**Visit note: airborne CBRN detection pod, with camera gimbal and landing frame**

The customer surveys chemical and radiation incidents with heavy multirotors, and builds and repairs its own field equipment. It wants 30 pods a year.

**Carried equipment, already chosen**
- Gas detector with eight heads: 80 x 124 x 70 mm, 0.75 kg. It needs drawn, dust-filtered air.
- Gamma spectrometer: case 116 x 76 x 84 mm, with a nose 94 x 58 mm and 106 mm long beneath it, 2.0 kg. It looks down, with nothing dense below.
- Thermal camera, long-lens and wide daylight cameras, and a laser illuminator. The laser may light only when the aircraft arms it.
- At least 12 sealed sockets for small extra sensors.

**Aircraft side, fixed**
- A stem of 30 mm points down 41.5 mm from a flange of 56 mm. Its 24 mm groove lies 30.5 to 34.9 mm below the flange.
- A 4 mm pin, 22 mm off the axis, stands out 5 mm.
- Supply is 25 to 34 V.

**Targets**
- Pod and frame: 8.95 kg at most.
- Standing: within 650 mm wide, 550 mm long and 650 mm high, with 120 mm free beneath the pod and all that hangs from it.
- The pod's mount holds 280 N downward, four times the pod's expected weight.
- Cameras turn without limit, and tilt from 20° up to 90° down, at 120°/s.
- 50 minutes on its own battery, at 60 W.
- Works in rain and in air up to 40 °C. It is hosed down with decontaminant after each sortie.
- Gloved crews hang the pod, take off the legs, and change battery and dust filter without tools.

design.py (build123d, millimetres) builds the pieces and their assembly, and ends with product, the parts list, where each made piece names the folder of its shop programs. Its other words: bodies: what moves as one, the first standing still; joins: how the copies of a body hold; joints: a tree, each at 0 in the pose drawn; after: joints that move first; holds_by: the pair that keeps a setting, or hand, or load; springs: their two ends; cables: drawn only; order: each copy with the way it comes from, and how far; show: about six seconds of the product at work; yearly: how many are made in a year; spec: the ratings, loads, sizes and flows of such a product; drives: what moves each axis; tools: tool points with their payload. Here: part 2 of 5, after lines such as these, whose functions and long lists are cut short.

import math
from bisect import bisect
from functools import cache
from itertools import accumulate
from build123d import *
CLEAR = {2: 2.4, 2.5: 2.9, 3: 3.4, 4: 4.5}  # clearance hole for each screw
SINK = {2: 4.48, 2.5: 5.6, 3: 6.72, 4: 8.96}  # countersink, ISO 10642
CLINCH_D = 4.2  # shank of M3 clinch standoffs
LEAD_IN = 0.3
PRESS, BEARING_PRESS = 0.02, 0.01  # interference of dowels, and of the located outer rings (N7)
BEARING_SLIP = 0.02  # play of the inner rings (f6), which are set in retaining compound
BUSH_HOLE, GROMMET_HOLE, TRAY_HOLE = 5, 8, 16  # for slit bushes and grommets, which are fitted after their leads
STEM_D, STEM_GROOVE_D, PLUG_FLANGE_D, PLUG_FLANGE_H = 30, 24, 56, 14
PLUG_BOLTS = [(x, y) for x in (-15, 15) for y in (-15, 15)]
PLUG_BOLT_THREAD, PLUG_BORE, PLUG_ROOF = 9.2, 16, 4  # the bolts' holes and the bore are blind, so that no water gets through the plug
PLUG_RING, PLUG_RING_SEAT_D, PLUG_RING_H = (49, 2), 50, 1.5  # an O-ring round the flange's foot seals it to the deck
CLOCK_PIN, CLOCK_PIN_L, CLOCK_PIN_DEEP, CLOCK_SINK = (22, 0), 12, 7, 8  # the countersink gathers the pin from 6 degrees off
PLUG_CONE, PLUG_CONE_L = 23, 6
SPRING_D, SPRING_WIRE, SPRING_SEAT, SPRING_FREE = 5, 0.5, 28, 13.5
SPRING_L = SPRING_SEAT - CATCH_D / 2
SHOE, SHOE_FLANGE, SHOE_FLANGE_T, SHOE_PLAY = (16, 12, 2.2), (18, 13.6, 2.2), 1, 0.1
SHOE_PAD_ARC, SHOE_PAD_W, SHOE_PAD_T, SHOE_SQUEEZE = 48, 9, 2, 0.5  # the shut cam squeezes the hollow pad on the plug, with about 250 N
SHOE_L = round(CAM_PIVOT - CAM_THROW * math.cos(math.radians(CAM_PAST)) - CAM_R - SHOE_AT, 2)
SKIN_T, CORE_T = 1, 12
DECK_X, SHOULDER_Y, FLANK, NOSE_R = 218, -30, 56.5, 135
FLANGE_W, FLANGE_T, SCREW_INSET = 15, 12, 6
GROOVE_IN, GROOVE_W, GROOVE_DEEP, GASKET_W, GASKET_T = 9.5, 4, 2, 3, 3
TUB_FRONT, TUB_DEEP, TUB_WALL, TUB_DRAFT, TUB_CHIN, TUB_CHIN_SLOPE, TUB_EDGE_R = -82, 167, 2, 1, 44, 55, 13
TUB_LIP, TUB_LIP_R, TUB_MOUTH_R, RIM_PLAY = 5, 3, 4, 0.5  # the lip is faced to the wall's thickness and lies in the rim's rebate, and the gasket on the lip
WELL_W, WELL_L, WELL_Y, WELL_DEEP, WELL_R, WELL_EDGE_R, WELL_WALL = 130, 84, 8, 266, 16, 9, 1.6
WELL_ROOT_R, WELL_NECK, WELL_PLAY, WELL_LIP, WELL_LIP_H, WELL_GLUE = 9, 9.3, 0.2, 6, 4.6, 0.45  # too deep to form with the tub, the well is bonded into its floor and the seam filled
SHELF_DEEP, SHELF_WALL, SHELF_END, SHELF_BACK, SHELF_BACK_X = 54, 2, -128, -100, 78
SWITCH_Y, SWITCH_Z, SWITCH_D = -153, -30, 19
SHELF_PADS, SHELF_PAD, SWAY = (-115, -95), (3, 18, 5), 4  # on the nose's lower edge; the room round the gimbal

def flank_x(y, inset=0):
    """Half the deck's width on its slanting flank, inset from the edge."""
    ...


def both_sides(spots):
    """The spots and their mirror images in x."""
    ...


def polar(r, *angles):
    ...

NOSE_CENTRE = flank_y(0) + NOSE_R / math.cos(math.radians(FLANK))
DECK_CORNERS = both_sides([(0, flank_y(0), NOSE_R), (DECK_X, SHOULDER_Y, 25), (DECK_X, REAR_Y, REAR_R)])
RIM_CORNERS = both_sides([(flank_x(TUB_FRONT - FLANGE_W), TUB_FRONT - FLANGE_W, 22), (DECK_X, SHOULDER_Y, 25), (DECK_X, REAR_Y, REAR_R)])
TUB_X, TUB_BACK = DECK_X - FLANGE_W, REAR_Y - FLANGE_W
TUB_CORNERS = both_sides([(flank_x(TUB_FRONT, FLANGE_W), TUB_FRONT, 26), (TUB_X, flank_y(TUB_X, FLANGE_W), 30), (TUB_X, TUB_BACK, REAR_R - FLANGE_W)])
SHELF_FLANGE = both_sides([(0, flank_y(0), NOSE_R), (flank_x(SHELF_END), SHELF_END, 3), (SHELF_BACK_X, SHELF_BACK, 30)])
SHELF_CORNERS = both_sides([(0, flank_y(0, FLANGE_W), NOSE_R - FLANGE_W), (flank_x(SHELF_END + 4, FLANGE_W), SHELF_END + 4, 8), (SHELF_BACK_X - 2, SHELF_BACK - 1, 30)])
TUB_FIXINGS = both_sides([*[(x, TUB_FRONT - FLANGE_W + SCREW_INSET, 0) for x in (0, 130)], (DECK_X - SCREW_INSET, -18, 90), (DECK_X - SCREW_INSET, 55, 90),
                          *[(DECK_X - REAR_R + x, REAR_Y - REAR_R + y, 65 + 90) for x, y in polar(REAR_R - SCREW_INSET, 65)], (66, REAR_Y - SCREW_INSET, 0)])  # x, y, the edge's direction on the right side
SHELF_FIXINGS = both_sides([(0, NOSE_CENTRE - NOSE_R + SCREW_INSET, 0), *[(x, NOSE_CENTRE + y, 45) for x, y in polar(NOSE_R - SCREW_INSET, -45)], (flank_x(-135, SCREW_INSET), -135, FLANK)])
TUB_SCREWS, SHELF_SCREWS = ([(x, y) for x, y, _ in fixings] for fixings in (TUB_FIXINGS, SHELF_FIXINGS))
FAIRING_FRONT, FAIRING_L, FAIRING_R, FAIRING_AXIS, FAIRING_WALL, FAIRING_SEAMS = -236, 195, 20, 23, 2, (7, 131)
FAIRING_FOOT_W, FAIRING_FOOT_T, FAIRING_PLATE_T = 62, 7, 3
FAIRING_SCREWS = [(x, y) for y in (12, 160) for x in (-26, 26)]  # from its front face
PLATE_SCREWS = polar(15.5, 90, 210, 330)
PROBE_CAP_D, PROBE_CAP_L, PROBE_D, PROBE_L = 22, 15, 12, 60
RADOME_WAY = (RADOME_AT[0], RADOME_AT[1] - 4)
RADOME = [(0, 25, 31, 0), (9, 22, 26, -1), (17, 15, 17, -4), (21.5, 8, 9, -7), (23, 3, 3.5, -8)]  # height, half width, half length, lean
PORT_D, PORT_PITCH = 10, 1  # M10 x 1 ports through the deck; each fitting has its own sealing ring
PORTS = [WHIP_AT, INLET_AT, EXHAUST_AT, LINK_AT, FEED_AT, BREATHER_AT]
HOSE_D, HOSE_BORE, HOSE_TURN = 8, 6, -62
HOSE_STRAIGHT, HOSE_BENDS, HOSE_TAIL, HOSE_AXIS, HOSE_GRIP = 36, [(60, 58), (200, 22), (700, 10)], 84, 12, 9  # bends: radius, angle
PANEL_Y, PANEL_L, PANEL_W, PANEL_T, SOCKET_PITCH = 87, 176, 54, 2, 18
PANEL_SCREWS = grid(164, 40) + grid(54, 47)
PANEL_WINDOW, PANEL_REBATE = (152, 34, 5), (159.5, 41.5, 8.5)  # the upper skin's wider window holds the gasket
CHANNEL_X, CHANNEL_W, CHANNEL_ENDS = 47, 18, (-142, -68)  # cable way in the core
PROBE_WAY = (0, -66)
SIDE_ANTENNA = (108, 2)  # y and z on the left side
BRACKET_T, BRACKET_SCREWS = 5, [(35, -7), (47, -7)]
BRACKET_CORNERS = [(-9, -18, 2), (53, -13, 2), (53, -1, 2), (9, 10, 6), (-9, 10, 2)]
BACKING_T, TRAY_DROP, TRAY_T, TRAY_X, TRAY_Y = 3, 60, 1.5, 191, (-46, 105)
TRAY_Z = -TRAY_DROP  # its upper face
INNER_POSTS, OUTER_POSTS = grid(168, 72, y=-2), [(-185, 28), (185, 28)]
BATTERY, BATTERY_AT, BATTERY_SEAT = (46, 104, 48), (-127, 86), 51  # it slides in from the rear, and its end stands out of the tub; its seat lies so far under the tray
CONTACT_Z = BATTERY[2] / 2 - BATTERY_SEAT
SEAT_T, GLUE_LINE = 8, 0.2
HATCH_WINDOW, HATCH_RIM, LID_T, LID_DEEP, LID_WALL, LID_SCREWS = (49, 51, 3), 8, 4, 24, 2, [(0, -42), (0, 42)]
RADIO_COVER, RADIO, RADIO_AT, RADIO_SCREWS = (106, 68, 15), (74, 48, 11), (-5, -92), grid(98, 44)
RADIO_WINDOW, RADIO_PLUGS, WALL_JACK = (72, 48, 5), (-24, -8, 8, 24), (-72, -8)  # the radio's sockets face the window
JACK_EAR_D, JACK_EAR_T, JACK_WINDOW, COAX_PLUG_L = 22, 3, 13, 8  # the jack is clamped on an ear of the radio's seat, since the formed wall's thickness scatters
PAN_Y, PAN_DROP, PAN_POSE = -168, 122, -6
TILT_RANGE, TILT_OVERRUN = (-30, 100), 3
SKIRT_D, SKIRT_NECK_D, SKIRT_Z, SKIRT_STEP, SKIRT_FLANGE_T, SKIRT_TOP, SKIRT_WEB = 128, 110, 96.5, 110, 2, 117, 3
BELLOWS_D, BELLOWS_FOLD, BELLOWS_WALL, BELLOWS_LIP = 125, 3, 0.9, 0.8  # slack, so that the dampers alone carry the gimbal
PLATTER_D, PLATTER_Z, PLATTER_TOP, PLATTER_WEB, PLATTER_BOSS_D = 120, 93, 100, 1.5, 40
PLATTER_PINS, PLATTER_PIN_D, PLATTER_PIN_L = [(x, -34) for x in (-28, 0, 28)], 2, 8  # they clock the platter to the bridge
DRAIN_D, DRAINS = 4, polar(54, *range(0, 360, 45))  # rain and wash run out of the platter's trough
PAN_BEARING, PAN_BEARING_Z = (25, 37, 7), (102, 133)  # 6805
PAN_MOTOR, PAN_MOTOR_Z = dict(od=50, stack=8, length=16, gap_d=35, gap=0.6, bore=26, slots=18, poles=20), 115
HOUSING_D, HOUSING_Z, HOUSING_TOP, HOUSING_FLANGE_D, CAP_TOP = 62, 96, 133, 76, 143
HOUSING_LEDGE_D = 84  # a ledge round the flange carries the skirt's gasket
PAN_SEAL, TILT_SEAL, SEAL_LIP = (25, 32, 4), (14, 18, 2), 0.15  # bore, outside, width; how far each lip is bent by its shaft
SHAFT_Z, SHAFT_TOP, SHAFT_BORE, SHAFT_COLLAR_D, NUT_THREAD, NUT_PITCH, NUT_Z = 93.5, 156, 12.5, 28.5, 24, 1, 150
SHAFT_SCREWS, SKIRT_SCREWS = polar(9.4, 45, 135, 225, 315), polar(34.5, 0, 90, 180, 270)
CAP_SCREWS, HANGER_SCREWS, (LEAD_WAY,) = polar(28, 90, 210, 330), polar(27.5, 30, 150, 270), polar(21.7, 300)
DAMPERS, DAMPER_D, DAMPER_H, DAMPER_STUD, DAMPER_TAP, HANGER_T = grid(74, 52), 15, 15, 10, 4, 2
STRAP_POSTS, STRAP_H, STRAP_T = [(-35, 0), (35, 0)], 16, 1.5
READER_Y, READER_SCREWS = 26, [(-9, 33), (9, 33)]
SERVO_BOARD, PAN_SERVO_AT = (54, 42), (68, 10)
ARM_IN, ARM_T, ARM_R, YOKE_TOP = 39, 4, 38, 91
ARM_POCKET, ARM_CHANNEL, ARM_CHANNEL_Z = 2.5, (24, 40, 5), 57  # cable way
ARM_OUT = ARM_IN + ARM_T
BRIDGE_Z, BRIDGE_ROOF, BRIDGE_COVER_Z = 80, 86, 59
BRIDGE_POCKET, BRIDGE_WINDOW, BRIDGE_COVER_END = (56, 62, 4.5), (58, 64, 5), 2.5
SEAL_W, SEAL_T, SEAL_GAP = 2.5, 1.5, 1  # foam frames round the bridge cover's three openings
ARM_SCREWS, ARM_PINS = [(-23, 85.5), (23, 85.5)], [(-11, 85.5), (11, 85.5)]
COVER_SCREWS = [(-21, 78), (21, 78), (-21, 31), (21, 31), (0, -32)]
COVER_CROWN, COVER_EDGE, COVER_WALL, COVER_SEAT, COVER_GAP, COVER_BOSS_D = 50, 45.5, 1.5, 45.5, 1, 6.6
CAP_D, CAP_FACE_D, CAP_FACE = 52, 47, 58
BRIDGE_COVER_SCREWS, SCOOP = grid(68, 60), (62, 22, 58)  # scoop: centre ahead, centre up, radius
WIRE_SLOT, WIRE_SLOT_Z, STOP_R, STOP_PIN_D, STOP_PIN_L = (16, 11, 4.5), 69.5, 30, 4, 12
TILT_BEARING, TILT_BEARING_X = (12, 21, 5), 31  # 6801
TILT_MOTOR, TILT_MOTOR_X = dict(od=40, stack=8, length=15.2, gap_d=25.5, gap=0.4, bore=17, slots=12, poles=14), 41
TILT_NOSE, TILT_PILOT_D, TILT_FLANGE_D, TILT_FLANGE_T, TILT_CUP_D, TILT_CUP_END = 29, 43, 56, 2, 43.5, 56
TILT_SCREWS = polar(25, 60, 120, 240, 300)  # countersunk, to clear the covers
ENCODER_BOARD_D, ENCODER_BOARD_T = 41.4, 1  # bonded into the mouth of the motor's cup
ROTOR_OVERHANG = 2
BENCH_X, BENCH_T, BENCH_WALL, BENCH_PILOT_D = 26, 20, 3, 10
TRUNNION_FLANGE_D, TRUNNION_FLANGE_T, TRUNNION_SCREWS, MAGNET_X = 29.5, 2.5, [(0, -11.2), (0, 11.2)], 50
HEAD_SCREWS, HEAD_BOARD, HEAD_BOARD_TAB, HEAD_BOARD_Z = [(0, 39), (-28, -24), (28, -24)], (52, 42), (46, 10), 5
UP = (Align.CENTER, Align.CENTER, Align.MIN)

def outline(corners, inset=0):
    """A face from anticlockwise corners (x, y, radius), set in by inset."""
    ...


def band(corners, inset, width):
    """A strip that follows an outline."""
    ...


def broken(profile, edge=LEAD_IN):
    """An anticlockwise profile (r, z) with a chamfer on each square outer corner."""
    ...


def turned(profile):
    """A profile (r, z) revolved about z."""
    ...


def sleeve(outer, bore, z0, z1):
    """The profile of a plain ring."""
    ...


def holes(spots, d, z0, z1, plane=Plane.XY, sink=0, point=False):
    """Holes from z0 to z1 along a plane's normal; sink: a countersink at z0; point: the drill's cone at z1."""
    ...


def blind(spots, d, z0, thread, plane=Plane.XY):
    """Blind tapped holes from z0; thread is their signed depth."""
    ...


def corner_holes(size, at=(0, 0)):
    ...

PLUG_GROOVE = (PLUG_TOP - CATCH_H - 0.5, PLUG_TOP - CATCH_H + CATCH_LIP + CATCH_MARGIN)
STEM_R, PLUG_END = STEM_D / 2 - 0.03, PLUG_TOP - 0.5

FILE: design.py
MOUNT_PLUG = [(PLUG_BORE / 2, 0), (PLUG_RING_SEAT_D / 2, 0), (PLUG_RING_SEAT_D / 2, PLUG_RING_H), (PLUG_FLANGE_D / 2 - LEAD_IN, PLUG_RING_H), (PLUG_FLANGE_D / 2, PLUG_RING_H + LEAD_IN),
              (PLUG_FLANGE_D / 2, PLUG_FLANGE_H - 1), (PLUG_FLANGE_D / 2 - 1, PLUG_FLANGE_H), (STEM_R, PLUG_FLANGE_H),
              (STEM_R, PLUG_GROOVE[0]), (STEM_GROOVE_D / 2, PLUG_GROOVE[0]), (STEM_GROOVE_D / 2, PLUG_GROOVE[1]), (STEM_R, PLUG_GROOVE[1]), (STEM_R, PLUG_END - PLUG_CONE_L),
              (STEM_R - PLUG_CONE_L * math.tan(math.radians(PLUG_CONE)), PLUG_END), (0, PLUG_END), (0, PLUG_END - PLUG_ROOF), (PLUG_BORE / 2, PLUG_END - PLUG_ROOF)]


def make_catch_spring():
    return turned(sleeve(SPRING_D, SPRING_D - 2 * SPRING_WIRE, 0, SPRING_L))


@cache
def make_shoe():
    """Its hollow face touches z = 0 and lies round the plug, whose axis runs along y; the cam bears on its flange."""
    with BuildPart() as shoe:
        with BuildSketch(Plane.XY.offset(SHOE_L)):
            RectangleRounded(*SHOE)
        extrude(amount=-SHOE_L - SHOE_PAD_T)
        with BuildSketch(Plane.XY.offset(SHOE_L)):
            RectangleRounded(*SHOE_FLANGE)
        extrude(amount=-SHOE_FLANGE_T)
        with BuildSketch(Plane.XZ), Locations((0, -STEM_D / 2 - SHOE_PAD_T)):
            Circle(STEM_D / 2 + SHOE_PAD_T)
        extrude(amount=SHOE[1], both=True, mode=Mode.SUBTRACT)
    return shoe.part


@cache
def make_shoe_pad():
    """A strip, curved about z from +x as it lies in the shoe's hollow."""
    with BuildPart() as pad:
        with BuildSketch(Plane.XZ), Locations((STEM_D / 2, 0)):
            Rectangle(SHOE_PAD_T, SHOE_PAD_W, align=(Align.MIN, Align.CENTER))
        revolve(axis=Axis.Z, revolution_arc=SHOE_PAD_ARC)
    return pad.part


def make_mount_plug():
    with BuildPart() as plug:
        add(turned(MOUNT_PLUG))
        add(blind(PLUG_BOLTS, 4, 0, PLUG_BOLT_THREAD), mode=Mode.SUBTRACT)
        add(holes([CLOCK_PIN], 4 - PRESS, PLUG_FLANGE_H, PLUG_FLANGE_H - CLOCK_PIN_DEEP - 1, point=True), mode=Mode.SUBTRACT)
    return plug.part


# ================================================================ deck
FAIRING_SPOTS = [(x, FAIRING_FRONT + y) for x, y in FAIRING_SCREWS]
PANEL_SPOTS = [(x, PANEL_Y + y) for x, y in PANEL_SCREWS]
INSERTS = {"M4": (12, 4, INNER_POSTS + OUTER_POSTS), "bolt": (12, CLEAR[4], PLUG_BOLTS), "port": (16, PORT_D, PORTS)}  # turned: outside, hole, places
BLOCK, BLOCK_PLAY = (14, 8), 0.5  # the smaller inserts are oblong, so that they cannot turn
BLOCKS = {"M3": (3, [Location(spot, 90 * (abs(spot[0]) > PANEL_WINDOW[0] / 2)) for spot in FAIRING_SPOTS + PANEL_SPOTS]),
          "edge": (4, [Location((x, y), math.copysign(angle, x)) for x, y, angle in TUB_FIXINGS + SHELF_FIXINGS])}  # thread, places


def insert_profile(kind):
    return broken(sleeve(*INSERTS[kind][:2], 0, CORE_T))


@cache
def make_deck_insert(kind):
    return turned(insert_profile(kind))


@cache
def make_deck_block(kind):
    with BuildPart() as block:
        Box(*BLOCK, CORE_T, align=UP)
        add(holes([(0, 0)], BLOCKS[kind][0], 0, CORE_T), mode=Mode.SUBTRACT)
    return block.part


def deck_layer(thickness, rounds, slots=(), blocks=(), window=PANEL_WINDOW):
    """One layer of the sandwich, with round holes (diameter, places), slots (place, length, width) along y, and pockets for the oblong inserts."""
    with BuildPart() as layer:
        with BuildSketch():
            add(outline(DECK_CORNERS))
            with Locations((0, PANEL_Y)):
                RectangleRounded(*window, mode=Mode.SUBTRACT)
            for d, spots in rounds:
                with Locations(*spots):
                    Circle(d / 2, mode=Mode.SUBTRACT)
            for spot, length, width in slots:
                with Locations(spot):
                    RectangleRounded(width, length, 4, mode=Mode.SUBTRACT)
            for place in blocks:
                with Locations(place):
                    Rectangle(BLOCK[0] + BLOCK_PLAY, BLOCK[1] + BLOCK_PLAY, mode=Mode.SUBTRACT)
        extrude(amount=thickness)
    return layer.part


UPPER_HOLES = [(CLEAR[3], FAIRING_SPOTS + PANEL_SPOTS), (CLEAR[4], PLUG_BOLTS), (PORT_D + 0.5, [*PORTS, RADOME_WAY]), (GROMMET_HOLE, [PROBE_WAY])]
LOWER_HOLES = [(CLEAR[4], TUB_SCREWS + SHELF_SCREWS + PLUG_BOLTS + INNER_POSTS + OUTER_POSTS), (PORT_D + 0.5, [*PORTS, RADOME_WAY]), (GROMMET_HOLE, [PROBE_WAY])]


def make_upper_skin():
    return deck_layer(SKIN_T, UPPER_HOLES, window=PANEL_REBATE)


def make_lower_skin():
    return deck_layer(SKIN_T, LOWER_HOLES, [((CHANNEL_X, y), 18, CHANNEL_W) for y in CHANNEL_ENDS])


def make_deck_core():
    return deck_layer(CORE_T, [(GROMMET_HOLE + 3, [PROBE_WAY, RADOME_WAY]), *[(outside + GLUE_LINE, spots) for outside, _, spots in INSERTS.values()]],
                      [((CHANNEL_X, sum(CHANNEL_ENDS) / 2), CHANNEL_ENDS[1] - CHANNEL_ENDS[0] + 18, CHANNEL_W)], [place for _, places in BLOCKS.values() for place in places])


# ================================================================ tub and shelf
TUB_SLOPE = math.tan(math.radians(TUB_DRAFT))


@cache
def tub_body(inset=0):
    """The tub as a solid, set in from its outer face."""
    floor = TUB_DEEP - inset
    with BuildPart() as tub:
        with BuildSketch():
            add(outline(TUB_CORNERS, inset))
        extrude(amount=-floor, taper=TUB_DRAFT)
        with BuildSketch(Plane.YZ):  # the lower front edge sweeps back toward the well
            with Locations(Location((TUB_FRONT, TUB_CHIN - TUB_DEEP), -TUB_CHIN_SLOPE) * Pos(0, inset)):
                Rectangle(4 * TUB_CHIN, TUB_CHIN, align=(Align.CENTER, Align.MAX))
        extrude(amount=DECK_X, both=True, mode=Mode.SUBTRACT)
        fillet(tub.edges().filter_by(lambda e: e.bounding_box().max.Z < -100 and not (e.geom_type == GeomType.LINE and e.length > 1 and abs(e.tangent_at(0).Z) > 0.99)), TUB_EDGE_R - inset)
    return tub.part


RADIO_PLANE, HATCH_PLANE = (Plane((x, TUB_BACK + z * TUB_SLOPE, z), x_dir=(1, 0, 0), z_dir=(0, 1, -TUB_SLOPE)) for x, z in (RADIO_AT, (BATTERY_AT[0], TRAY_Z - TRAY_T + CONTACT_Z)))


def tub_hull(lip):
    """The tub's outside, up to a lip of the given width."""
    with BuildPart() as hull:
        add(tub_body())
        split(bisect_by=Plane.XY.offset(-GROOVE_DEEP), keep=Keep.BOTTOM)
        extrude(Plane.XY.offset(-GROOVE_DEEP) * outline(TUB_CORNERS, -lip), amount=-TUB_WALL)
        fillet(hull.edges(Select.NEW), TUB_LIP_R)
    return hull.part


def well_outline(out=0):
    with BuildSketch(Plane.XY.offset(-TUB_DEEP)) as face:
        with Locations((0, WELL_Y)):
            RectangleRounded(WELL_W + 2 * out, WELL_L + 2 * out, WELL_R + out)
    return face.sketch


def make_tub():
    with BuildPart() as tub:
        add(tub_hull(TUB_LIP + TUB_WALL))
        add(tub_body(TUB_WALL), mode=Mode.SUBTRACT)
        fillet(tub.faces().sort_by(Axis.Z)[-1].inner_wires()[0].edges(), TUB_MOUTH_R)
        extrude(band(TUB_CORNERS, -2 * TUB_LIP, TUB_LIP), amount=-FLANGE_T, mode=Mode.SUBTRACT)  # trimmed
        extrude(well_outline(WELL_NECK + WELL_PLAY), amount=WELL_LIP_H, mode=Mode.SUBTRACT)
        for plane, window in ((HATCH_PLANE, HATCH_WINDOW), (RADIO_PLANE, RADIO_WINDOW)):
            with BuildSketch(plane):
                RectangleRounded(*window)
            extrude(amount=2 * TUB_WALL, both=True, mode=Mode.SUBTRACT)
        add(holes([WALL_JACK], JACK_WINDOW, -5, 5, RADIO_PLANE), mode=Mode.SUBTRACT)
    return tub.part


def make_well():
    """It drops through the tub's floor and hangs by its lip."""
    with BuildPart() as well:
        extrude(well_outline(WELL_NECK + WELL_LIP), amount=WELL_LIP_H)
        add(tub_body(TUB_WALL + WELL_GLUE), mode=Mode.INTERSECT)
        extrude(well_outline(WELL_NECK), amount=WELL_LIP_H)
        extrude(well_outline(), amount=TUB_DEEP - WELL_DEEP, taper=TUB_DRAFT)
        fillet(well.faces().filter_by(Plane.XY).sort_by(Axis.Z)[1].inner_wires()[0].edges(), WELL_ROOT_R)
        fillet(well.faces().sort_by(Axis.Z)[0].edges(), WELL_EDGE_R)
        with BuildPart(mode=Mode.SUBTRACT) as room:
            extrude(Pos(0, 0, WELL_LIP_H) * well_outline(-WELL_WALL), amount=TUB_DEEP - WELL_DEEP - WELL_LIP_H + WELL_WALL, taper=TUB_DRAFT)
            fillet(room.faces().sort_by(Axis.Z)[0].edges(), WELL_EDGE_R - WELL_WALL)
        fillet(well.faces().sort_by(Axis.Z)[-1].inner_wires()[0].edges(), WELL_ROOT_R + 2 * WELL_WALL)
    return well.part


def make_well_seam():
    """Filler between the well's neck and the floor, sanded flush before the tub is painted."""
    with BuildPart() as seam:
        extrude(well_outline(WELL_NECK + WELL_PLAY), amount=TUB_WALL)
        add(tub_body(), mode=Mode.INTERSECT)
        extrude(well_outline(WELL_NECK), amount=TUB_WALL, mode=Mode.SUBTRACT)
    return seam.part


BRACKET_PLANE = Plane((-DECK_X, SIDE_ANTENNA[0], 0), x_dir=(0, -1, 0), z_dir=(-1, 0, 0))
RIM_REBATE, RIM_CHAMFER = GROOVE_DEEP + TUB_WALL, TUB_LIP_R - RIM_PLAY


def make_tub_rim():
    with BuildPart() as rim:
        with BuildSketch():
            add(outline(RIM_CORNERS))
            add(outline(TUB_CORNERS, -RIM_PLAY), mode=Mode.SUBTRACT)
        extrude(amount=-FLANGE_T)
        extrude(outline(TUB_CORNERS, GROOVE_IN - FLANGE_W), amount=-RIM_REBATE, mode=Mode.SUBTRACT)
        chamfer(rim.faces().filter_by(Axis.Z).sort_by(Axis.Z)[1].inner_wires()[0].edges(), RIM_CHAMFER)
        add(holes(TUB_SCREWS, CLEAR[4], 0, -FLANGE_T), mode=Mode.SUBTRACT)
        add(blind(BRACKET_SCREWS, 3, 0, -8, BRACKET_PLANE), mode=Mode.SUBTRACT)
    return rim.part


def gasket_way(corners, inset, width):
    """The strip of the given width that is centred in the gasket's groove."""
    return band(corners, inset + (GROOVE_W - width) / 2, width)


def make_tub_gasket():
    with BuildPart() as gasket:
        extrude(gasket_way(TUB_CORNERS, GROOVE_IN - FLANGE_W, GASKET_W), amount=GASKET_T)
    return gasket.part


def make_shelf_gasket():
    with BuildPart() as gasket:
        extrude(gasket_way(SHELF_FLANGE, GROOVE_IN, GASKET_W), amount=GASKET_T)
    return gasket.part


SWITCH_PLANE = Plane((-flank_x(SWITCH_Y, FLANGE_W), SWITCH_Y, SWITCH_Z), x_dir=(0, 0, 1), z_dir=(-math.sin(math.radians(FLANK)), -math.cos(math.radians(FLANK)), 0))
DAMPER_Z = CAP_TOP - DAMPER_H
FOOT_SCREW_PROUD = 0.5  # keeps its tip off the floor of the damper's hole


def make_shelf():
    pads = [(x, PAN_Y + y) for x, y in DAMPERS]
    with BuildPart() as shelf:
        extrude(outline(SHELF_CORNERS), amount=-SHELF_DEEP)
        fillet(shelf.faces().sort_by(Axis.Z)[0].edges(), 4)
        with Locations(*[Pos(0, NOSE_CENTRE, -SHELF_DEEP - 1) * Rot(0, 0, angle) * Pos(NOSE_R - FLANGE_W - SHELF_PAD[0] / 2 - 0.4, 0) for angle in SHELF_PADS]):
            Box(*SHELF_PAD, align=UP)
        with BuildPart(mode=Mode.SUBTRACT) as room:
            extrude(outline(SHELF_CORNERS, SHELF_WALL), amount=SHELF_WALL + 1 - SHELF_DEEP)
            fillet(room.faces().sort_by(Axis.Z)[0].edges(), 2)
        extrude(band(SHELF_FLANGE, 0, FLANGE_W + SHELF_WALL + 0.5), amount=-FLANGE_T)
        extrude(gasket_way(SHELF_FLANGE, GROOVE_IN, GROOVE_W), amount=-GROOVE_DEEP, mode=Mode.SUBTRACT)
        with Locations(*[(x, y, -SHELF_DEEP) for x, y in pads]):
            Cylinder(DAMPER_D / 2 + 1, DAMPER_Z - PAN_DROP, align=UP)
        add(holes(pads, CLEAR[4], -SHELF_DEEP, -FLANGE_T, sink=SINK[4] - 2 * FOOT_SCREW_PROUD), mode=Mode.SUBTRACT)
        add(holes([(0, PAN_Y)], HOUSING_D + 2 * SWAY, -SHELF_DEEP, -FLANGE_T - 1, sink=HOUSING_D + 2 * SWAY + 1), mode=Mode.SUBTRACT)
        add(holes(SHELF_SCREWS, CLEAR[4], 0, -FLANGE_T), mode=Mode.SUBTRACT)
        add(holes([(0, 0)], SWITCH_D + 0.3, -5, 5, SWITCH_PLANE), mode=Mode.SUBTRACT)
    return shelf.part


# ================================================================ on the deck
def fairing_section(inset=0, drop=0):
    """An arch that stands on the deck."""
    with BuildSketch() as arch:
        with Locations((0, FAIRING_AXIS)):
            Circle(FAIRING_R - inset)
        with Locations((0, -drop)):
            Rectangle(2 * (FAIRING_R - inset), FAIRING_AXIS + drop, align=(Align.CENTER, Align.MIN))
    return arch.sketch


def fairing_body(inset=0, drop=0):
    r, straight = FAIRING_R - inset, FAIRING_L - FAIRING_R
    with BuildPart() as hull:
        extrude(Plane.XZ * fairing_section(inset, drop), amount=-straight)
        with BuildSketch(Plane.XZ.offset(-straight)):
            add(fairing_section(inset, drop))
            split(bisect_by=Plane.YZ)
        revolve(axis=Axis((0, straight, 0), (0, 0, 1)), revolution_arc=180)
    return hull.part


PROBE_PLANE = Plane.XZ.shift_origin((0, 0, FAIRING_AXIS))


def make_probe_fairing():
    """Its open front is at y = 0."""
    with BuildPart() as fairing:
        add(fairing_body())
        for y in FAIRING_SEAMS:
            extrude(Plane.XZ.offset(-y) * (fairing_section(-1) - fairing_section(0.5)), amount=0.8, mode=Mode.SUBTRACT)
        with BuildSketch(Plane.YZ):
            Polygon((0, 0), (80, 0), (80, 1), (24, FAIRING_FOOT_T), (0, FAIRING_FOOT_T), align=None)
        extrude(amount=FAIRING_FOOT_W / 2, both=True)
        with BuildSketch():
            with Locations((0, FAIRING_SCREWS[-1][1])):
                SlotOverall(FAIRING_FOOT_W, 10)
        extrude(amount=FAIRING_FOOT_T)
        add(fairing_body(FAIRING_WALL, 1), mode=Mode.SUBTRACT)
        with BuildSketch(PROBE_PLANE):
            with Locations(*PLATE_SCREWS):
                Circle(4.2)
            with Locations(*[(math.copysign(FAIRING_R - 4, x), y) for x, y in PLATE_SCREWS[1:]]):
                Rectangle(6, 8)
        extrude(amount=-9)
        add(holes(PLATE_SCREWS, 3.5, 0, -7, PROBE_PLANE), mode=Mode.SUBTRACT)
        add(holes(FAIRING_SCREWS, CLEAR[3], 0, FAIRING_FOOT_T), mode=Mode.SUBTRACT)
    return fairing.part


def make_probe_plate():
    with BuildPart() as plate:
        extrude(Plane.XZ * fairing_section(), amount=FAIRING_PLATE_T)
        chamfer(plate.faces().sort_by(Axis.Y)[0].edges(), 0.6)
        add(holes([(0, 0)], PROBE_D + 0.3, 0, FAIRING_PLATE_T, PROBE_PLANE), mode=Mode.SUBTRACT)
        add(holes(PLATE_SCREWS, CLEAR[2.5], 0, FAIRING_PLATE_T, PROBE_PLANE), mode=Mode.SUBTRACT)
    return plate.part


def radome_body(inset=0):
    with BuildPart() as hump:
        for z, a, b, lean in RADOME[:-1] if inset else RADOME:
            with BuildSketch(Plane.XY.offset(z - inset * (0.5 + z / RADOME[-1][0] / 2))):
                with Locations((0, lean)):
                    Ellipse(a - inset, b - inset)
        loft()
    return hump.part


def make_radome():
    with BuildPart() as radome:
        add(radome_body())
        add(radome_body(2), mode=Mode.SUBTRACT)
    return radome.part


def make_sampling_tube():
    with BuildPart() as hose:
        with BuildLine(Plane.XZ):
            way = Line((0, 0), (HOSE_STRAIGHT, 0))
            for radius, angle in HOSE_BENDS:
                way = JernArc(way @ 1, way % 1, radius, -angle)
            Line(way @ 1, way @ 1 + (way % 1) * HOSE_TAIL)
        with BuildSketch(Plane.YZ):
            Circle(HOSE_D / 2)
            Circle(HOSE_BORE / 2, mode=Mode.SUBTRACT)
        sweep()
    return hose.part


def make_antenna_bracket():
    with BuildPart() as bracket:
        extrude(outline(BRACKET_CORNERS), amount=BRACKET_T)
        add(holes(BRACKET_SCREWS, CLEAR[3], 0, BRACKET_T), mode=Mode.SUBTRACT)
        add(holes([(0, SIDE_ANTENNA[1])], 5, 0, BRACKET_T), mode=Mode.SUBTRACT)
    return bracket.part


# ================================================================ pan base, all drawn at their height above the tilt axis
PAN_BORE_R, PAN_SEAT_R, STATOR_SEAT_R = (PAN_BEARING[0] - BEARING_SLIP) / 2, (PAN_BEARING[1] - BEARING_PRESS) / 2, PAN_MOTOR["od"] / 2 + 0.025
SKIRT_UNDER = SKIRT_TOP - SKIRT_WEB
HOUSING_FLANGE_Z, HOUSING_LEDGE_Z = SKIRT_UNDER - 5, SKIRT_UNDER - GROOVE_DEEP
BELLOWS_Z = SKIRT_STEP + SKIRT_FLANGE_T
PAN_SKIRT = broken([(SKIRT_NECK_D / 2 - 1.5, SKIRT_Z), (SKIRT_NECK_D / 2, SKIRT_Z), (SKIRT_NECK_D / 2, SKIRT_STEP), (SKIRT_D / 2, SKIRT_STEP), (SKIRT_D / 2, BELLOWS_Z), (SKIRT_NECK_D / 2, BELLOWS_Z),
                    (SKIRT_NECK_D / 2, SKIRT_TOP), (HOUSING_D / 2 + 0.15, SKIRT_TOP), (HOUSING_D / 2 + 0.15, SKIRT_UNDER), (SKIRT_NECK_D / 2 - 1.5, SKIRT_UNDER)])

PAN_PLATTER = broken([(SHAFT_BORE / 2, YOKE_TOP - 1), (PLATTER_BOSS_D / 2 - 0.02, YOKE_TOP - 1), (PLATTER_BOSS_D / 2 - 0.02, PLATTER_Z), (PLATTER_D / 2, PLATTER_Z), (PLATTER_D / 2, PLATTER_TOP),
                      (SKIRT_NECK_D / 2 + 1.5, PLATTER_TOP), (SKIRT_NECK_D / 2 + 1.5, PLATTER_Z + PLATTER_WEB), (PAN_BORE_R + 0.02, PLATTER_Z + PLATTER_WEB), (PAN_BORE_R + 0.02, SHAFT_Z), (SHAFT_BORE / 2, SHAFT_Z)])
PAN_HOUSING = broken([(PAN_SEAL[1] / 2, HOUSING_Z), (PAN_SEAT_R + 3, HOUSING_Z), (PAN_SEAT_R + 3, PAN_MOTOR_Z - 8), (HOUSING_D / 2 - 4, PAN_MOTOR_Z - 8), (HOUSING_D / 2 - 4, HOUSING_FLANGE_Z),
                      (HOUSING_LEDGE_D / 2, HOUSING_FLANGE_Z), (HOUSING_LEDGE_D / 2, HOUSING_LEDGE_Z), (HOUSING_FLANGE_D / 2, HOUSING_LEDGE_Z),
                      (HOUSING_FLANGE_D / 2, SKIRT_UNDER), (HOUSING_D / 2, SKIRT_UNDER), (HOUSING_D / 2, HOUSING_TOP), (STATOR_SEAT_R, HOUSING_TOP),
                      (STATOR_SEAT_R, PAN_MOTOR_Z), (STATOR_SEAT_R - 1, PAN_MOTOR_Z), (STATOR_SEAT_R - 1, PAN_MOTOR_Z - 5.5), (PAN_SEAT_R, PAN_MOTOR_Z - 5.5), (PAN_SEAT_R, PAN_BEARING_Z[0]),
                      (PAN_SEAT_R - 1.8, PAN_BEARING_Z[0]), (PAN_SEAT_R - 1.8, PAN_BEARING_Z[0] - 0.7), (PAN_BORE_R + 1, PAN_BEARING_Z[0] - 0.7),
                      (PAN_BORE_R + 1, HOUSING_Z + PAN_SEAL[2]), (PAN_SEAL[1] / 2, HOUSING_Z + PAN_SEAL[2])])
PAN_WASHER_Z = PAN_BEARING_Z[1] + PAN_BEARING[2]
PAN_SLIDE_R = PAN_BEARING[1] / 2 + 0.01  # the upper bearing slides under its wave washer
PAN_CAP = broken([(PAN_SLIDE_R, HOUSING_TOP - 3), (STATOR_SEAT_R - 0.015, HOUSING_TOP - 3), (STATOR_SEAT_R - 0.015, HOUSING_TOP), (HOUSING_D / 2, HOUSING_TOP), (HOUSING_D / 2, CAP_TOP),
                  (PAN_SEAT_R - 3, CAP_TOP), (PAN_SEAT_R - 3, PAN_WASHER_Z + 1), (PAN_SLIDE_R, PAN_WASHER_Z + 1)])
PAN_ROTOR_Z = (PAN_MOTOR_Z - ROTOR_OVERHANG, PAN_MOTOR_Z + PAN_MOTOR["stack"] + ROTOR_OVERHANG)
PAN_COLLAR_Z = PAN_BEARING_Z[0] + PAN_BEARING[2]
PAN_SHAFT = broken([(SHAFT_BORE / 2, SHAFT_Z), (PAN_BORE_R, SHAFT_Z), (PAN_BORE_R, PAN_COLLAR_Z), (SHAFT_COLLAR_D / 2, PAN_COLLAR_Z), (SHAFT_COLLAR_D / 2, PAN_ROTOR_Z[0]),
                    (PAN_MOTOR["bore"] / 2 - 0.02, PAN_ROTOR_Z[0]), (PAN_MOTOR["bore"] / 2 - 0.02, PAN_ROTOR_Z[1] - 0.5), (PAN_BORE_R, PAN_ROTOR_Z[1] - 0.5), (PAN_BORE_R, NUT_Z - 4),
                    (NUT_THREAD / 2, NUT_Z - 3), (NUT_THREAD / 2 - 0.8, NUT_Z - 3), (NUT_THREAD / 2 - 0.8, NUT_Z - 1), (NUT_THREAD / 2, NUT_Z - 1), (NUT_THREAD / 2, SHAFT_TOP), (SHAFT_BORE / 2, SHAFT_TOP)])
PAN_SPACER = broken(sleeve(SHAFT_COLLAR_D, PAN_BEARING[0] + 0.1, PAN_ROTOR_Z[1], PAN_BEARING_Z[1]))
PAN_NUT = broken(sleeve(33, NUT_THREAD, NUT_Z, NUT_Z + 5))
NUT_PIN_HOLES = polar(14.3, 0, 180)


def make_pan_skirt():
    with BuildPart() as skirt:
        add(turned(PAN_SKIRT))
        add(holes(SKIRT_SCREWS, CLEAR[2.5], SKIRT_TOP, SKIRT_UNDER, sink=SINK[2.5]), mode=Mode.SUBTRACT)
    return skirt.part


def make_skirt_gasket():
    bore = HOUSING_FLANGE_D + 0.4
    return turned(sleeve(bore + 2 * GASKET_W, bore, 0, GASKET_T))


def make_pan_platter():
    with BuildPart() as platter:
        add(turned(PAN_PLATTER))
        add(holes(SHAFT_SCREWS, CLEAR[2.5], BRIDGE_Z, SHAFT_Z), mode=Mode.SUBTRACT)
        add(holes(DRAINS, DRAIN_D, PLATTER_Z, PLATTER_TOP), mode=Mode.SUBTRACT)
        add(holes(PLATTER_PINS, PLATTER_PIN_D + 0.3, PLATTER_Z, PLATTER_TOP), mode=Mode.SUBTRACT)
    return platter.part


def make_pan_housing():
    with BuildPart() as housing:
        add(turned(PAN_HOUSING))
        add(holes(SKIRT_SCREWS, 2.5, SKIRT_UNDER, HOUSING_FLANGE_Z), mode=Mode.SUBTRACT)
        add(blind(CAP_SCREWS, 2.5, HOUSING_TOP, -7), mode=Mode.SUBTRACT)
    return housing.part


def make_pan_cap():
    with BuildPart() as cap:
        add(turned(PAN_CAP))
        add(holes(CAP_SCREWS, CLEAR[2.5], CAP_TOP, HOUSING_TOP, sink=SINK[2.5]), mode=Mode.SUBTRACT)
        add(holes(HANGER_SCREWS, 3, CAP_TOP, HOUSING_TOP), mode=Mode.SUBTRACT)
        add(holes([LEAD_WAY], BUSH_HOLE, CAP_TOP, PAN_MOTOR_Z), mode=Mode.SUBTRACT)
    return cap.part


def make_pan_shaft():
    with BuildPart() as shaft:
        add(turned(PAN_SHAFT))
        add(blind(SHAFT_SCREWS, 2.5, SHAFT_Z, 6), mode=Mode.SUBTRACT)
    return shaft.part


def make_pan_spacer():
    return turned(PAN_SPACER)


def make_pan_nut():
    with BuildPart() as nut:
        add(turned(PAN_NUT))
        add(holes(NUT_PIN_HOLES, 2, NUT_Z, SHAFT_TOP), mode=Mode.SUBTRACT)  # for a pin spanner
    return nut.part


PAN_SERVO_SCREWS = corner_holes(SERVO_BOARD[::-1], PAN_SERVO_AT)
HANGER_CORNERS = [(-47, -36, 8), (47, -36, 8), (60, -19, 6), (90, -19, 4), (90, 38, 4), (-47, 38, 8)]


def make_gimbal_plate():
    with BuildPart() as plate:
        with BuildSketch():
            add(outline(HANGER_CORNERS))
            Circle(21, mode=Mode.SUBTRACT)
            for d, spots in ((CLEAR[4], DAMPERS), (CLEAR[3], HANGER_SCREWS), (CLINCH_D, STRAP_POSTS + PAN_SERVO_SCREWS), (2, READER_SCREWS), (9, [LEAD_WAY]), (26, [PAN_SERVO_AT])):
                with Locations(*spots):
                    Circle(d / 2, mode=Mode.SUBTRACT)
        extrude(amount=HANGER_T)
    return plate.part


def make_slip_ring_strap():
    with BuildPart() as strap:
        with BuildSketch():
            SlotCenterToCenter(STRAP_POSTS[1][0] * 2, 10)
            Circle(9)
            Circle(GROMMET_HOLE / 2, mode=Mode.SUBTRACT)
            Rectangle(4, 10, align=(Align.CENTER, Align.MIN), mode=Mode.SUBTRACT)  # open, for the plugged lead
            with Locations(*STRAP_POSTS):
                Circle(CLEAR[3] / 2, mode=Mode.SUBTRACT)
        extrude(amount=STRAP_T)
    return strap.part


def make_base_seal():
    """A bellows of two folds; its foot lies on the skirt's flange, its top lip under the shelf."""
    r, collar, low, high = BELLOWS_D / 2, SKIRT_NECK_D / 2 + 0.1, BELLOWS_Z + BELLOWS_LIP, PAN_DROP - BELLOWS_LIP
    folds = [(r - BELLOWS_FOLD * (k % 2), low + (high - low) * k / 4) for k in range(5)]
    return turned([(collar, BELLOWS_Z), (r, BELLOWS_Z), *folds, (r, PAN_DROP), (collar + 2, PAN_DROP), (collar + 2, high), *[(x - BELLOWS_WALL, z) for x, z in reversed(folds)],
                   (collar + 1, low), (collar + 1, low + 1.5), (collar, low + 1.5)])


# ================================================================ yoke; what is drawn along z lies along the tilt axis
TILT_SERVO_SCREWS = corner_holes(SERVO_BOARD)
PLATTER_PIN_Z = PLATTER_Z + PLATTER_WEB - PLATTER_PIN_L


def make_bridge():
    with BuildPart() as bridge:
        with Locations((0, 0, BRIDGE_Z)):
            Box(2 * ARM_IN, 2 * ARM_R, YOKE_TOP - BRIDGE_Z, align=UP)
        with BuildSketch(Plane.XY.offset(BRIDGE_Z)):
            RectangleRounded(*BRIDGE_POCKET)
        extrude(amount=BRIDGE_ROOF - BRIDGE_Z, mode=Mode.SUBTRACT)
        add(holes([(0, 0)], PLATTER_BOSS_D, YOKE_TOP, YOKE_TOP - 1), mode=Mode.SUBTRACT)
        add(holes([(0, 0)], SHAFT_BORE, YOKE_TOP, BRIDGE_Z), mode=Mode.SUBTRACT)
        add(holes(SHAFT_SCREWS, CLEAR[2.5], YOKE_TOP, BRIDGE_Z), mode=Mode.SUBTRACT)
        add(holes(TILT_SERVO_SCREWS, 3, YOKE_TOP, BRIDGE_Z), mode=Mode.SUBTRACT)
        add(blind(BRIDGE_COVER_SCREWS, 2, BRIDGE_Z, 6), mode=Mode.SUBTRACT)
        add(holes(PLATTER_PINS, PLATTER_PIN_D - PRESS, YOKE_TOP, PLATTER_PIN_Z - 1, point=True), mode=Mode.SUBTRACT)
        for side in (-1, 1):
            add(blind(ARM_SCREWS, 3, side * ARM_IN, -side * 7, Plane.YZ), mode=Mode.SUBTRACT)
            add(holes(ARM_PINS, 3 - PRESS, side * ARM_IN, side * (ARM_IN - 7), Plane.YZ, point=True), mode=Mode.SUBTRACT)
    return bridge.part


def bridge_cover_body(inset=0, ends=0):
    r, bevel = ARM_R - inset, 12
    with BuildPart() as hull:
        with BuildSketch(Plane.YZ):
            Polygon(*both_sides([(r - bevel - 3, BRIDGE_COVER_Z + inset), (r, BRIDGE_COVER_Z + bevel + inset / 2), (r, BRIDGE_Z - ends)]), align=None)
        extrude(amount=ARM_IN - 0.1 - ends, both=True)
        with Locations((0, -SCOOP[0], SCOOP[1]), (0, SCOOP[0], SCOOP[1])):
            Sphere(SCOOP[2] + inset, rotation=(0, 90, 0), mode=Mode.SUBTRACT)
    return hull.part


def widened(opening, by):
    return opening[0] + 2 * by, opening[1] + 2 * by, opening[2] + by


BRIDGE_COVER_SEAT = BRIDGE_Z - 7


def make_bridge_cover():
    """A closed box; each of its three openings has a rebate for its gasket."""
    ends = [Plane.YZ.rotated((0, 0, turn)).offset(ARM_IN) * Pos(0, WIRE_SLOT_Z) for turn in (0, 180)]
    with BuildPart() as cover:
        add(bridge_cover_body())
        with BuildPart(mode=Mode.SUBTRACT):
            add(bridge_cover_body(COVER_WALL, BRIDGE_COVER_END))
            with Locations(*[(x, y * 1.05, BRIDGE_Z) for x, y in BRIDGE_COVER_SCREWS]):
                Box(10, 13, 50, mode=Mode.SUBTRACT)
        for plane, opening in ((Plane.XY.offset(BRIDGE_Z), BRIDGE_WINDOW), *[(Plane(end), WIRE_SLOT) for end in ends]):
            for size, deep in ((opening, BRIDGE_COVER_END + 0.1), (widened(opening, SEAL_W + 0.4), SEAL_GAP)):
                with BuildSketch(plane):
                    RectangleRounded(*size)
                extrude(amount=-deep, mode=Mode.SUBTRACT)
        add(holes(BRIDGE_COVER_SCREWS, CLEAR[2], BRIDGE_Z, BRIDGE_COVER_SEAT), mode=Mode.SUBTRACT)
        add(holes(BRIDGE_COVER_SCREWS, 4.6, BRIDGE_COVER_SEAT, BRIDGE_COVER_Z), mode=Mode.SUBTRACT)
    return cover.part


def make_bridge_gasket():
    return loop(BRIDGE_WINDOW, SEAL_W, SEAL_T)


@cache
def make_slot_gasket():
    return loop(WIRE_SLOT, SEAL_W, SEAL_T)


def arm_outline(inset=0):
    with BuildSketch() as face:
        Circle(ARM_R - inset)
        Rectangle(2 * (ARM_R - inset), YOKE_TOP - inset, align=(Align.CENTER, Align.MIN))
    return face.sketch


STOP_SWEEP = TILT_RANGE[1] - TILT_RANGE[0] + 2 * TILT_OVERRUN
STOP_DEEP = 2


@cache
def make_yoke_arm():
    with BuildPart() as arm:
        extrude(Plane.XY.offset(ARM_IN) * arm_outline(), amount=ARM_T)
        with BuildSketch(Plane.XY.offset(ARM_OUT)):
            with Locations((0, ARM_CHANNEL_Z)):
                RectangleRounded(*ARM_CHANNEL)
        extrude(amount=-ARM_POCKET, mode=Mode.SUBTRACT)
        with BuildSketch(Plane.XY.offset(ARM_IN)):  # the stop pin's slot
            with BuildLine():
                way = CenterArc((0, 0), STOP_R, 90 - STOP_SWEEP / 2, STOP_SWEEP)
            SlotArc(way, STOP_PIN_D + 0.6)
        extrude(amount=STOP_DEEP, mode=Mode.SUBTRACT)
        with BuildSketch(Plane.XY.offset(ARM_IN)):
            with Locations((0, WIRE_SLOT_Z)):
                RectangleRounded(*WIRE_SLOT)
        extrude(amount=ARM_T, mode=Mode.SUBTRACT)
        add(holes([(0, 0)], TILT_PILOT_D, ARM_OUT, ARM_IN, sink=TILT_PILOT_D + 2 * LEAD_IN), mode=Mode.SUBTRACT)
        add(holes(ARM_SCREWS, CLEAR[3], ARM_OUT, ARM_IN, sink=SINK[3]), mode=Mode.SUBTRACT)
        for spots, d in ((ARM_PINS, 3.02), (TILT_SCREWS + COVER_SCREWS, 2)):
            add(holes(spots, d, ARM_OUT, ARM_IN), mode=Mode.SUBTRACT)
    return arm.part


def cover_body(inset=0):
    """The crowned cover: one section, swept up the arm and round its lower end."""
    r, base = ARM_R - 1 - inset, ARM_OUT + COVER_GAP - inset
    top = YOKE_TOP - 1 - inset
    with BuildSketch(Plane.XZ) as crown:
        with BuildLine():
            Polyline((0, COVER_CROWN - inset), (0, base), (r, base), (r, COVER_EDGE - inset))
            TangentArc((0, COVER_CROWN - inset), (r, COVER_EDGE - inset), tangent=(1, 0))
        make_face()
    with BuildPart() as hull:
        extrude(crown.sketch, amount=top, dir=(0, 1, 0))
        mirror(about=Plane.YZ)
        revolve(crown.sketch.faces(), axis=Axis((0, 0, 0), (0, 0, -1)), revolution_arc=180)
        with BuildSketch(Plane.YZ):  # bevel along the top
            Polygon((top, COVER_EDGE - inset * 0.4), (top, COVER_CROWN + 1), (top - 7, COVER_CROWN + 1 - inset * 0.4), (top - 7, COVER_CROWN - inset * 0.4), align=None)
        extrude(amount=ARM_R, both=True, mode=Mode.SUBTRACT)
    return hull.part


def arm_cover(cap):
    with BuildPart() as cover:
        add(cover_body())
        if cap:
            add(turned([(0, COVER_EDGE), (CAP_D / 2, COVER_EDGE), (CAP_D / 2, COVER_CROWN + 1), (CAP_FACE_D / 2 + 0.8, CAP_FACE - 0.8), (CAP_FACE_D / 2, CAP_FACE), (0, CAP_FACE)]))
        add(cover_body(COVER_WALL), mode=Mode.SUBTRACT)
        if cap:
            add(turned([(0, ARM_OUT), (CAP_D / 2 - COVER_WALL, ARM_OUT), (CAP_D / 2 - COVER_WALL, COVER_CROWN + 0.7), (CAP_FACE_D / 2 - 0.5, CAP_FACE - COVER_WALL), (0, CAP_FACE - COVER_WALL)]), mode=Mode.SUBTRACT)
        with BuildPart() as bosses:
            with Locations(*[(x, y, ARM_OUT) for x, y in COVER_SCREWS]):
                Cylinder(COVER_BOSS_D / 2, COVER_CROWN - ARM_OUT, align=UP)
            add(cover_body(COVER_WALL * 0.7), mode=Mode.INTERSECT)
            with Locations(*[(x, y, ARM_OUT) for x, y in COVER_SCREWS]):
                Cylinder(COVER_BOSS_D / 2, COVER_GAP, align=UP)
        add(holes(COVER_SCREWS, CLEAR[2], ARM_OUT, COVER_SEAT), mode=Mode.SUBTRACT)
        add(holes(COVER_SCREWS, 4.4, COVER_SEAT, CAP_FACE), mode=Mode.SUBTRACT)
    return cover.part


def make_motor_cover():
    return arm_cover(cap=True)


def make_cable_cover():
    return arm_cover(cap=False)


@cache
def make_cover_gasket():
    with BuildPart() as gasket:
        with BuildSketch():
            add(arm_outline(1))
            add(arm_outline(3), mode=Mode.SUBTRACT)
            with Locations(COVER_SCREWS[-1]):
                Circle(COVER_BOSS_D / 2 + 0.1, mode=Mode.SUBTRACT)
        extrude(amount=SEAL_T)
    return gasket.part


TILT_SEAT_R, TILT_BORE_R = (TILT_BEARING[1] - BEARING_PRESS) / 2, (TILT_BEARING[0] - BEARING_SLIP) / 2
TILT_WASHER_T = 0.8
SPRUNG_BEARING_X = TILT_BEARING_X + TILT_WASHER_T  # the right bearing slides behind its wave washer
TILT_BEARING_END, SPRUNG_BEARING_END = (x + TILT_BEARING[2] for x in (TILT_BEARING_X, SPRUNG_BEARING_X))
TILT_FLANGE_END, ENCODER_SEAT = ARM_OUT + TILT_FLANGE_T, TILT_CUP_END - ENCODER_BOARD_T
TILT_OUTSIDE = [(TILT_SEAL[1] / 2, TILT_BEARING_X), (TILT_SEAL[1] / 2, TILT_NOSE), (TILT_SEAT_R + 2.5, TILT_NOSE), (TILT_SEAT_R + 2.5, TILT_BEARING_END - 1), (TILT_PILOT_D / 2 - 0.015, TILT_BEARING_END - 1),
                (TILT_PILOT_D / 2 - 0.015, ARM_OUT), (TILT_FLANGE_D / 2, ARM_OUT), (TILT_FLANGE_D / 2, TILT_FLANGE_END)]
TILT_ROOM_R, TILT_STATOR_R, TILT_SLIDE_R = TILT_MOTOR["od"] / 2 - 0.6, TILT_MOTOR["od"] / 2 + 0.025, TILT_BEARING[1] / 2 + 0.01
MOTOR_HOUSING = broken([*TILT_OUTSIDE, (TILT_CUP_D / 2, TILT_FLANGE_END), (TILT_CUP_D / 2, TILT_CUP_END), (ENCODER_BOARD_D / 2 + 0.1, TILT_CUP_END), (ENCODER_BOARD_D / 2 + 0.1, ENCODER_SEAT),
                        (TILT_STATOR_R, ENCODER_SEAT), (TILT_STATOR_R, TILT_MOTOR_X), (TILT_ROOM_R, TILT_MOTOR_X), (TILT_ROOM_R, TILT_BEARING_END + LEAD_IN),
                        (TILT_SEAT_R, TILT_BEARING_END + LEAD_IN), (TILT_SEAT_R, TILT_BEARING_X)])
BEARING_HOUSING = broken([*TILT_OUTSIDE, (TILT_ROOM_R, TILT_FLANGE_END), (TILT_ROOM_R, SPRUNG_BEARING_END + LEAD_IN), (TILT_SLIDE_R, SPRUNG_BEARING_END + LEAD_IN), (TILT_SLIDE_R, TILT_BEARING_X)])
LEAD_NOTCH = (11, 46)  # width, floor


def make_tilt_motor_housing():
    with BuildPart() as housing:
        add(turned(MOTOR_HOUSING))
        with Locations((0, TILT_CUP_D / 2, LEAD_NOTCH[1])):
            Box(LEAD_NOTCH[0], 16, TILT_CUP_END - LEAD_NOTCH[1], align=UP, mode=Mode.SUBTRACT)
        add(holes(TILT_SCREWS, CLEAR[2], TILT_FLANGE_END, ARM_OUT, sink=SINK[2]), mode=Mode.SUBTRACT)
    return housing.part


def make_tilt_bearing_housing():
    with BuildPart() as housing:
        add(turned(BEARING_HOUSING))
        add(holes(TILT_SCREWS, CLEAR[2], TILT_FLANGE_END, ARM_OUT, sink=SINK[2]), mode=Mode.SUBTRACT)
    return housing.part


# ================================================================ head
TRUNNION_FACE = BENCH_X + TRUNNION_FLANGE_T


def trunnion_root(bearing_x):
    """Pilot, flange, and the shoulder that the seal runs on."""
    return [(BENCH_PILOT_D / 2 - 0.015, BENCH_X - 3), (BENCH_PILOT_D / 2 - 0.015, BENCH_X), (TRUNNION_FLANGE_D / 2, BENCH_X), (TRUNNION_FLANGE_D / 2, TRUNNION_FACE),
            (TILT_SEAL[0] / 2, TRUNNION_FACE), (TILT_SEAL[0] / 2, bearing_x), (TILT_BORE_R, bearing_x)]


DRIVE_TRUNNION = broken([(0, BENCH_X - 3), *trunnion_root(TILT_BEARING_X), (TILT_BORE_R, MAGNET_X + 1.5), (3.025, MAGNET_X + 1.5), (3.025, MAGNET_X), (0, MAGNET_X)])
CLIP_GROOVE = (11.5, SPRUNG_BEARING_END, SPRUNG_BEARING_END + 1.1)  # DIN 471, 12 x 1
TRUNNION_BORE = 8.1
CABLE_TRUNNION = broken([(TRUNNION_BORE / 2, BENCH_X - 3), *trunnion_root(SPRUNG_BEARING_X), (TILT_BORE_R, CLIP_GROOVE[1]), (CLIP_GROOVE[0] / 2, CLIP_GROOVE[1]), (CLIP_GROOVE[0] / 2, CLIP_GROOVE[2]),
                         (TILT_BORE_R, CLIP_GROOVE[2]), (TILT_BORE_R, ARM_IN), (TRUNNION_BORE / 2, ARM_IN)])
TILT_ROTOR_X, HUB_R = (TILT_MOTOR_X - ROTOR_OVERHANG, TILT_MOTOR_X + TILT_MOTOR["stack"] + ROTOR_OVERHANG), TILT_MOTOR["bore"] / 2 - 0.02
TILT_SPACER = broken([(TILT_BORE_R + 0.02, TILT_BEARING_END), (TILT_SEAL[0] / 2 + LEAD_IN, TILT_BEARING_END), (TILT_SEAL[0] / 2 + LEAD_IN, TILT_BEARING_END + 1), (HUB_R + 1.5, TILT_BEARING_END + 1),
                      (HUB_R + 1.5, TILT_ROTOR_X[0]), (HUB_R, TILT_ROTOR_X[0]), (HUB_R, TILT_ROTOR_X[1]), (TILT_BORE_R + 0.02, TILT_ROTOR_X[1])])


def trunnion(profile):
    with BuildPart() as part:
        add(turned(profile))
        add(holes(TRUNNION_SCREWS, CLEAR[2.5], TRUNNION_FACE, BENCH_X, sink=SINK[2.5]), mode=Mode.SUBTRACT)
    return part.part


def make_drive_trunnion():
    return trunnion(DRIVE_TRUNNION)


def make_cable_trunnion():
    return trunnion(CABLE_TRUNNION)


def make_tilt_spacer():
    """It is bonded on the trunnion behind the bearing, and carries the rotor."""
    return turned(TILT_SPACER)


HEAD_BOARD_SCREWS = corner_holes(HEAD_BOARD, (0, HEAD_BOARD_Z))
BENCH_POCKET = (37, 43)
BENCH_RELIEF, BOARD_BOSS_D, SHELL_PAD_D = 1.5, 5, 7  # the head board stands on four bosses, clear of the metal
EYE_SEAT, BENCH_STEP = -1, (46, -18, -27)  # the lower lobe is thinned from the front: width and top of the recess, top of the step
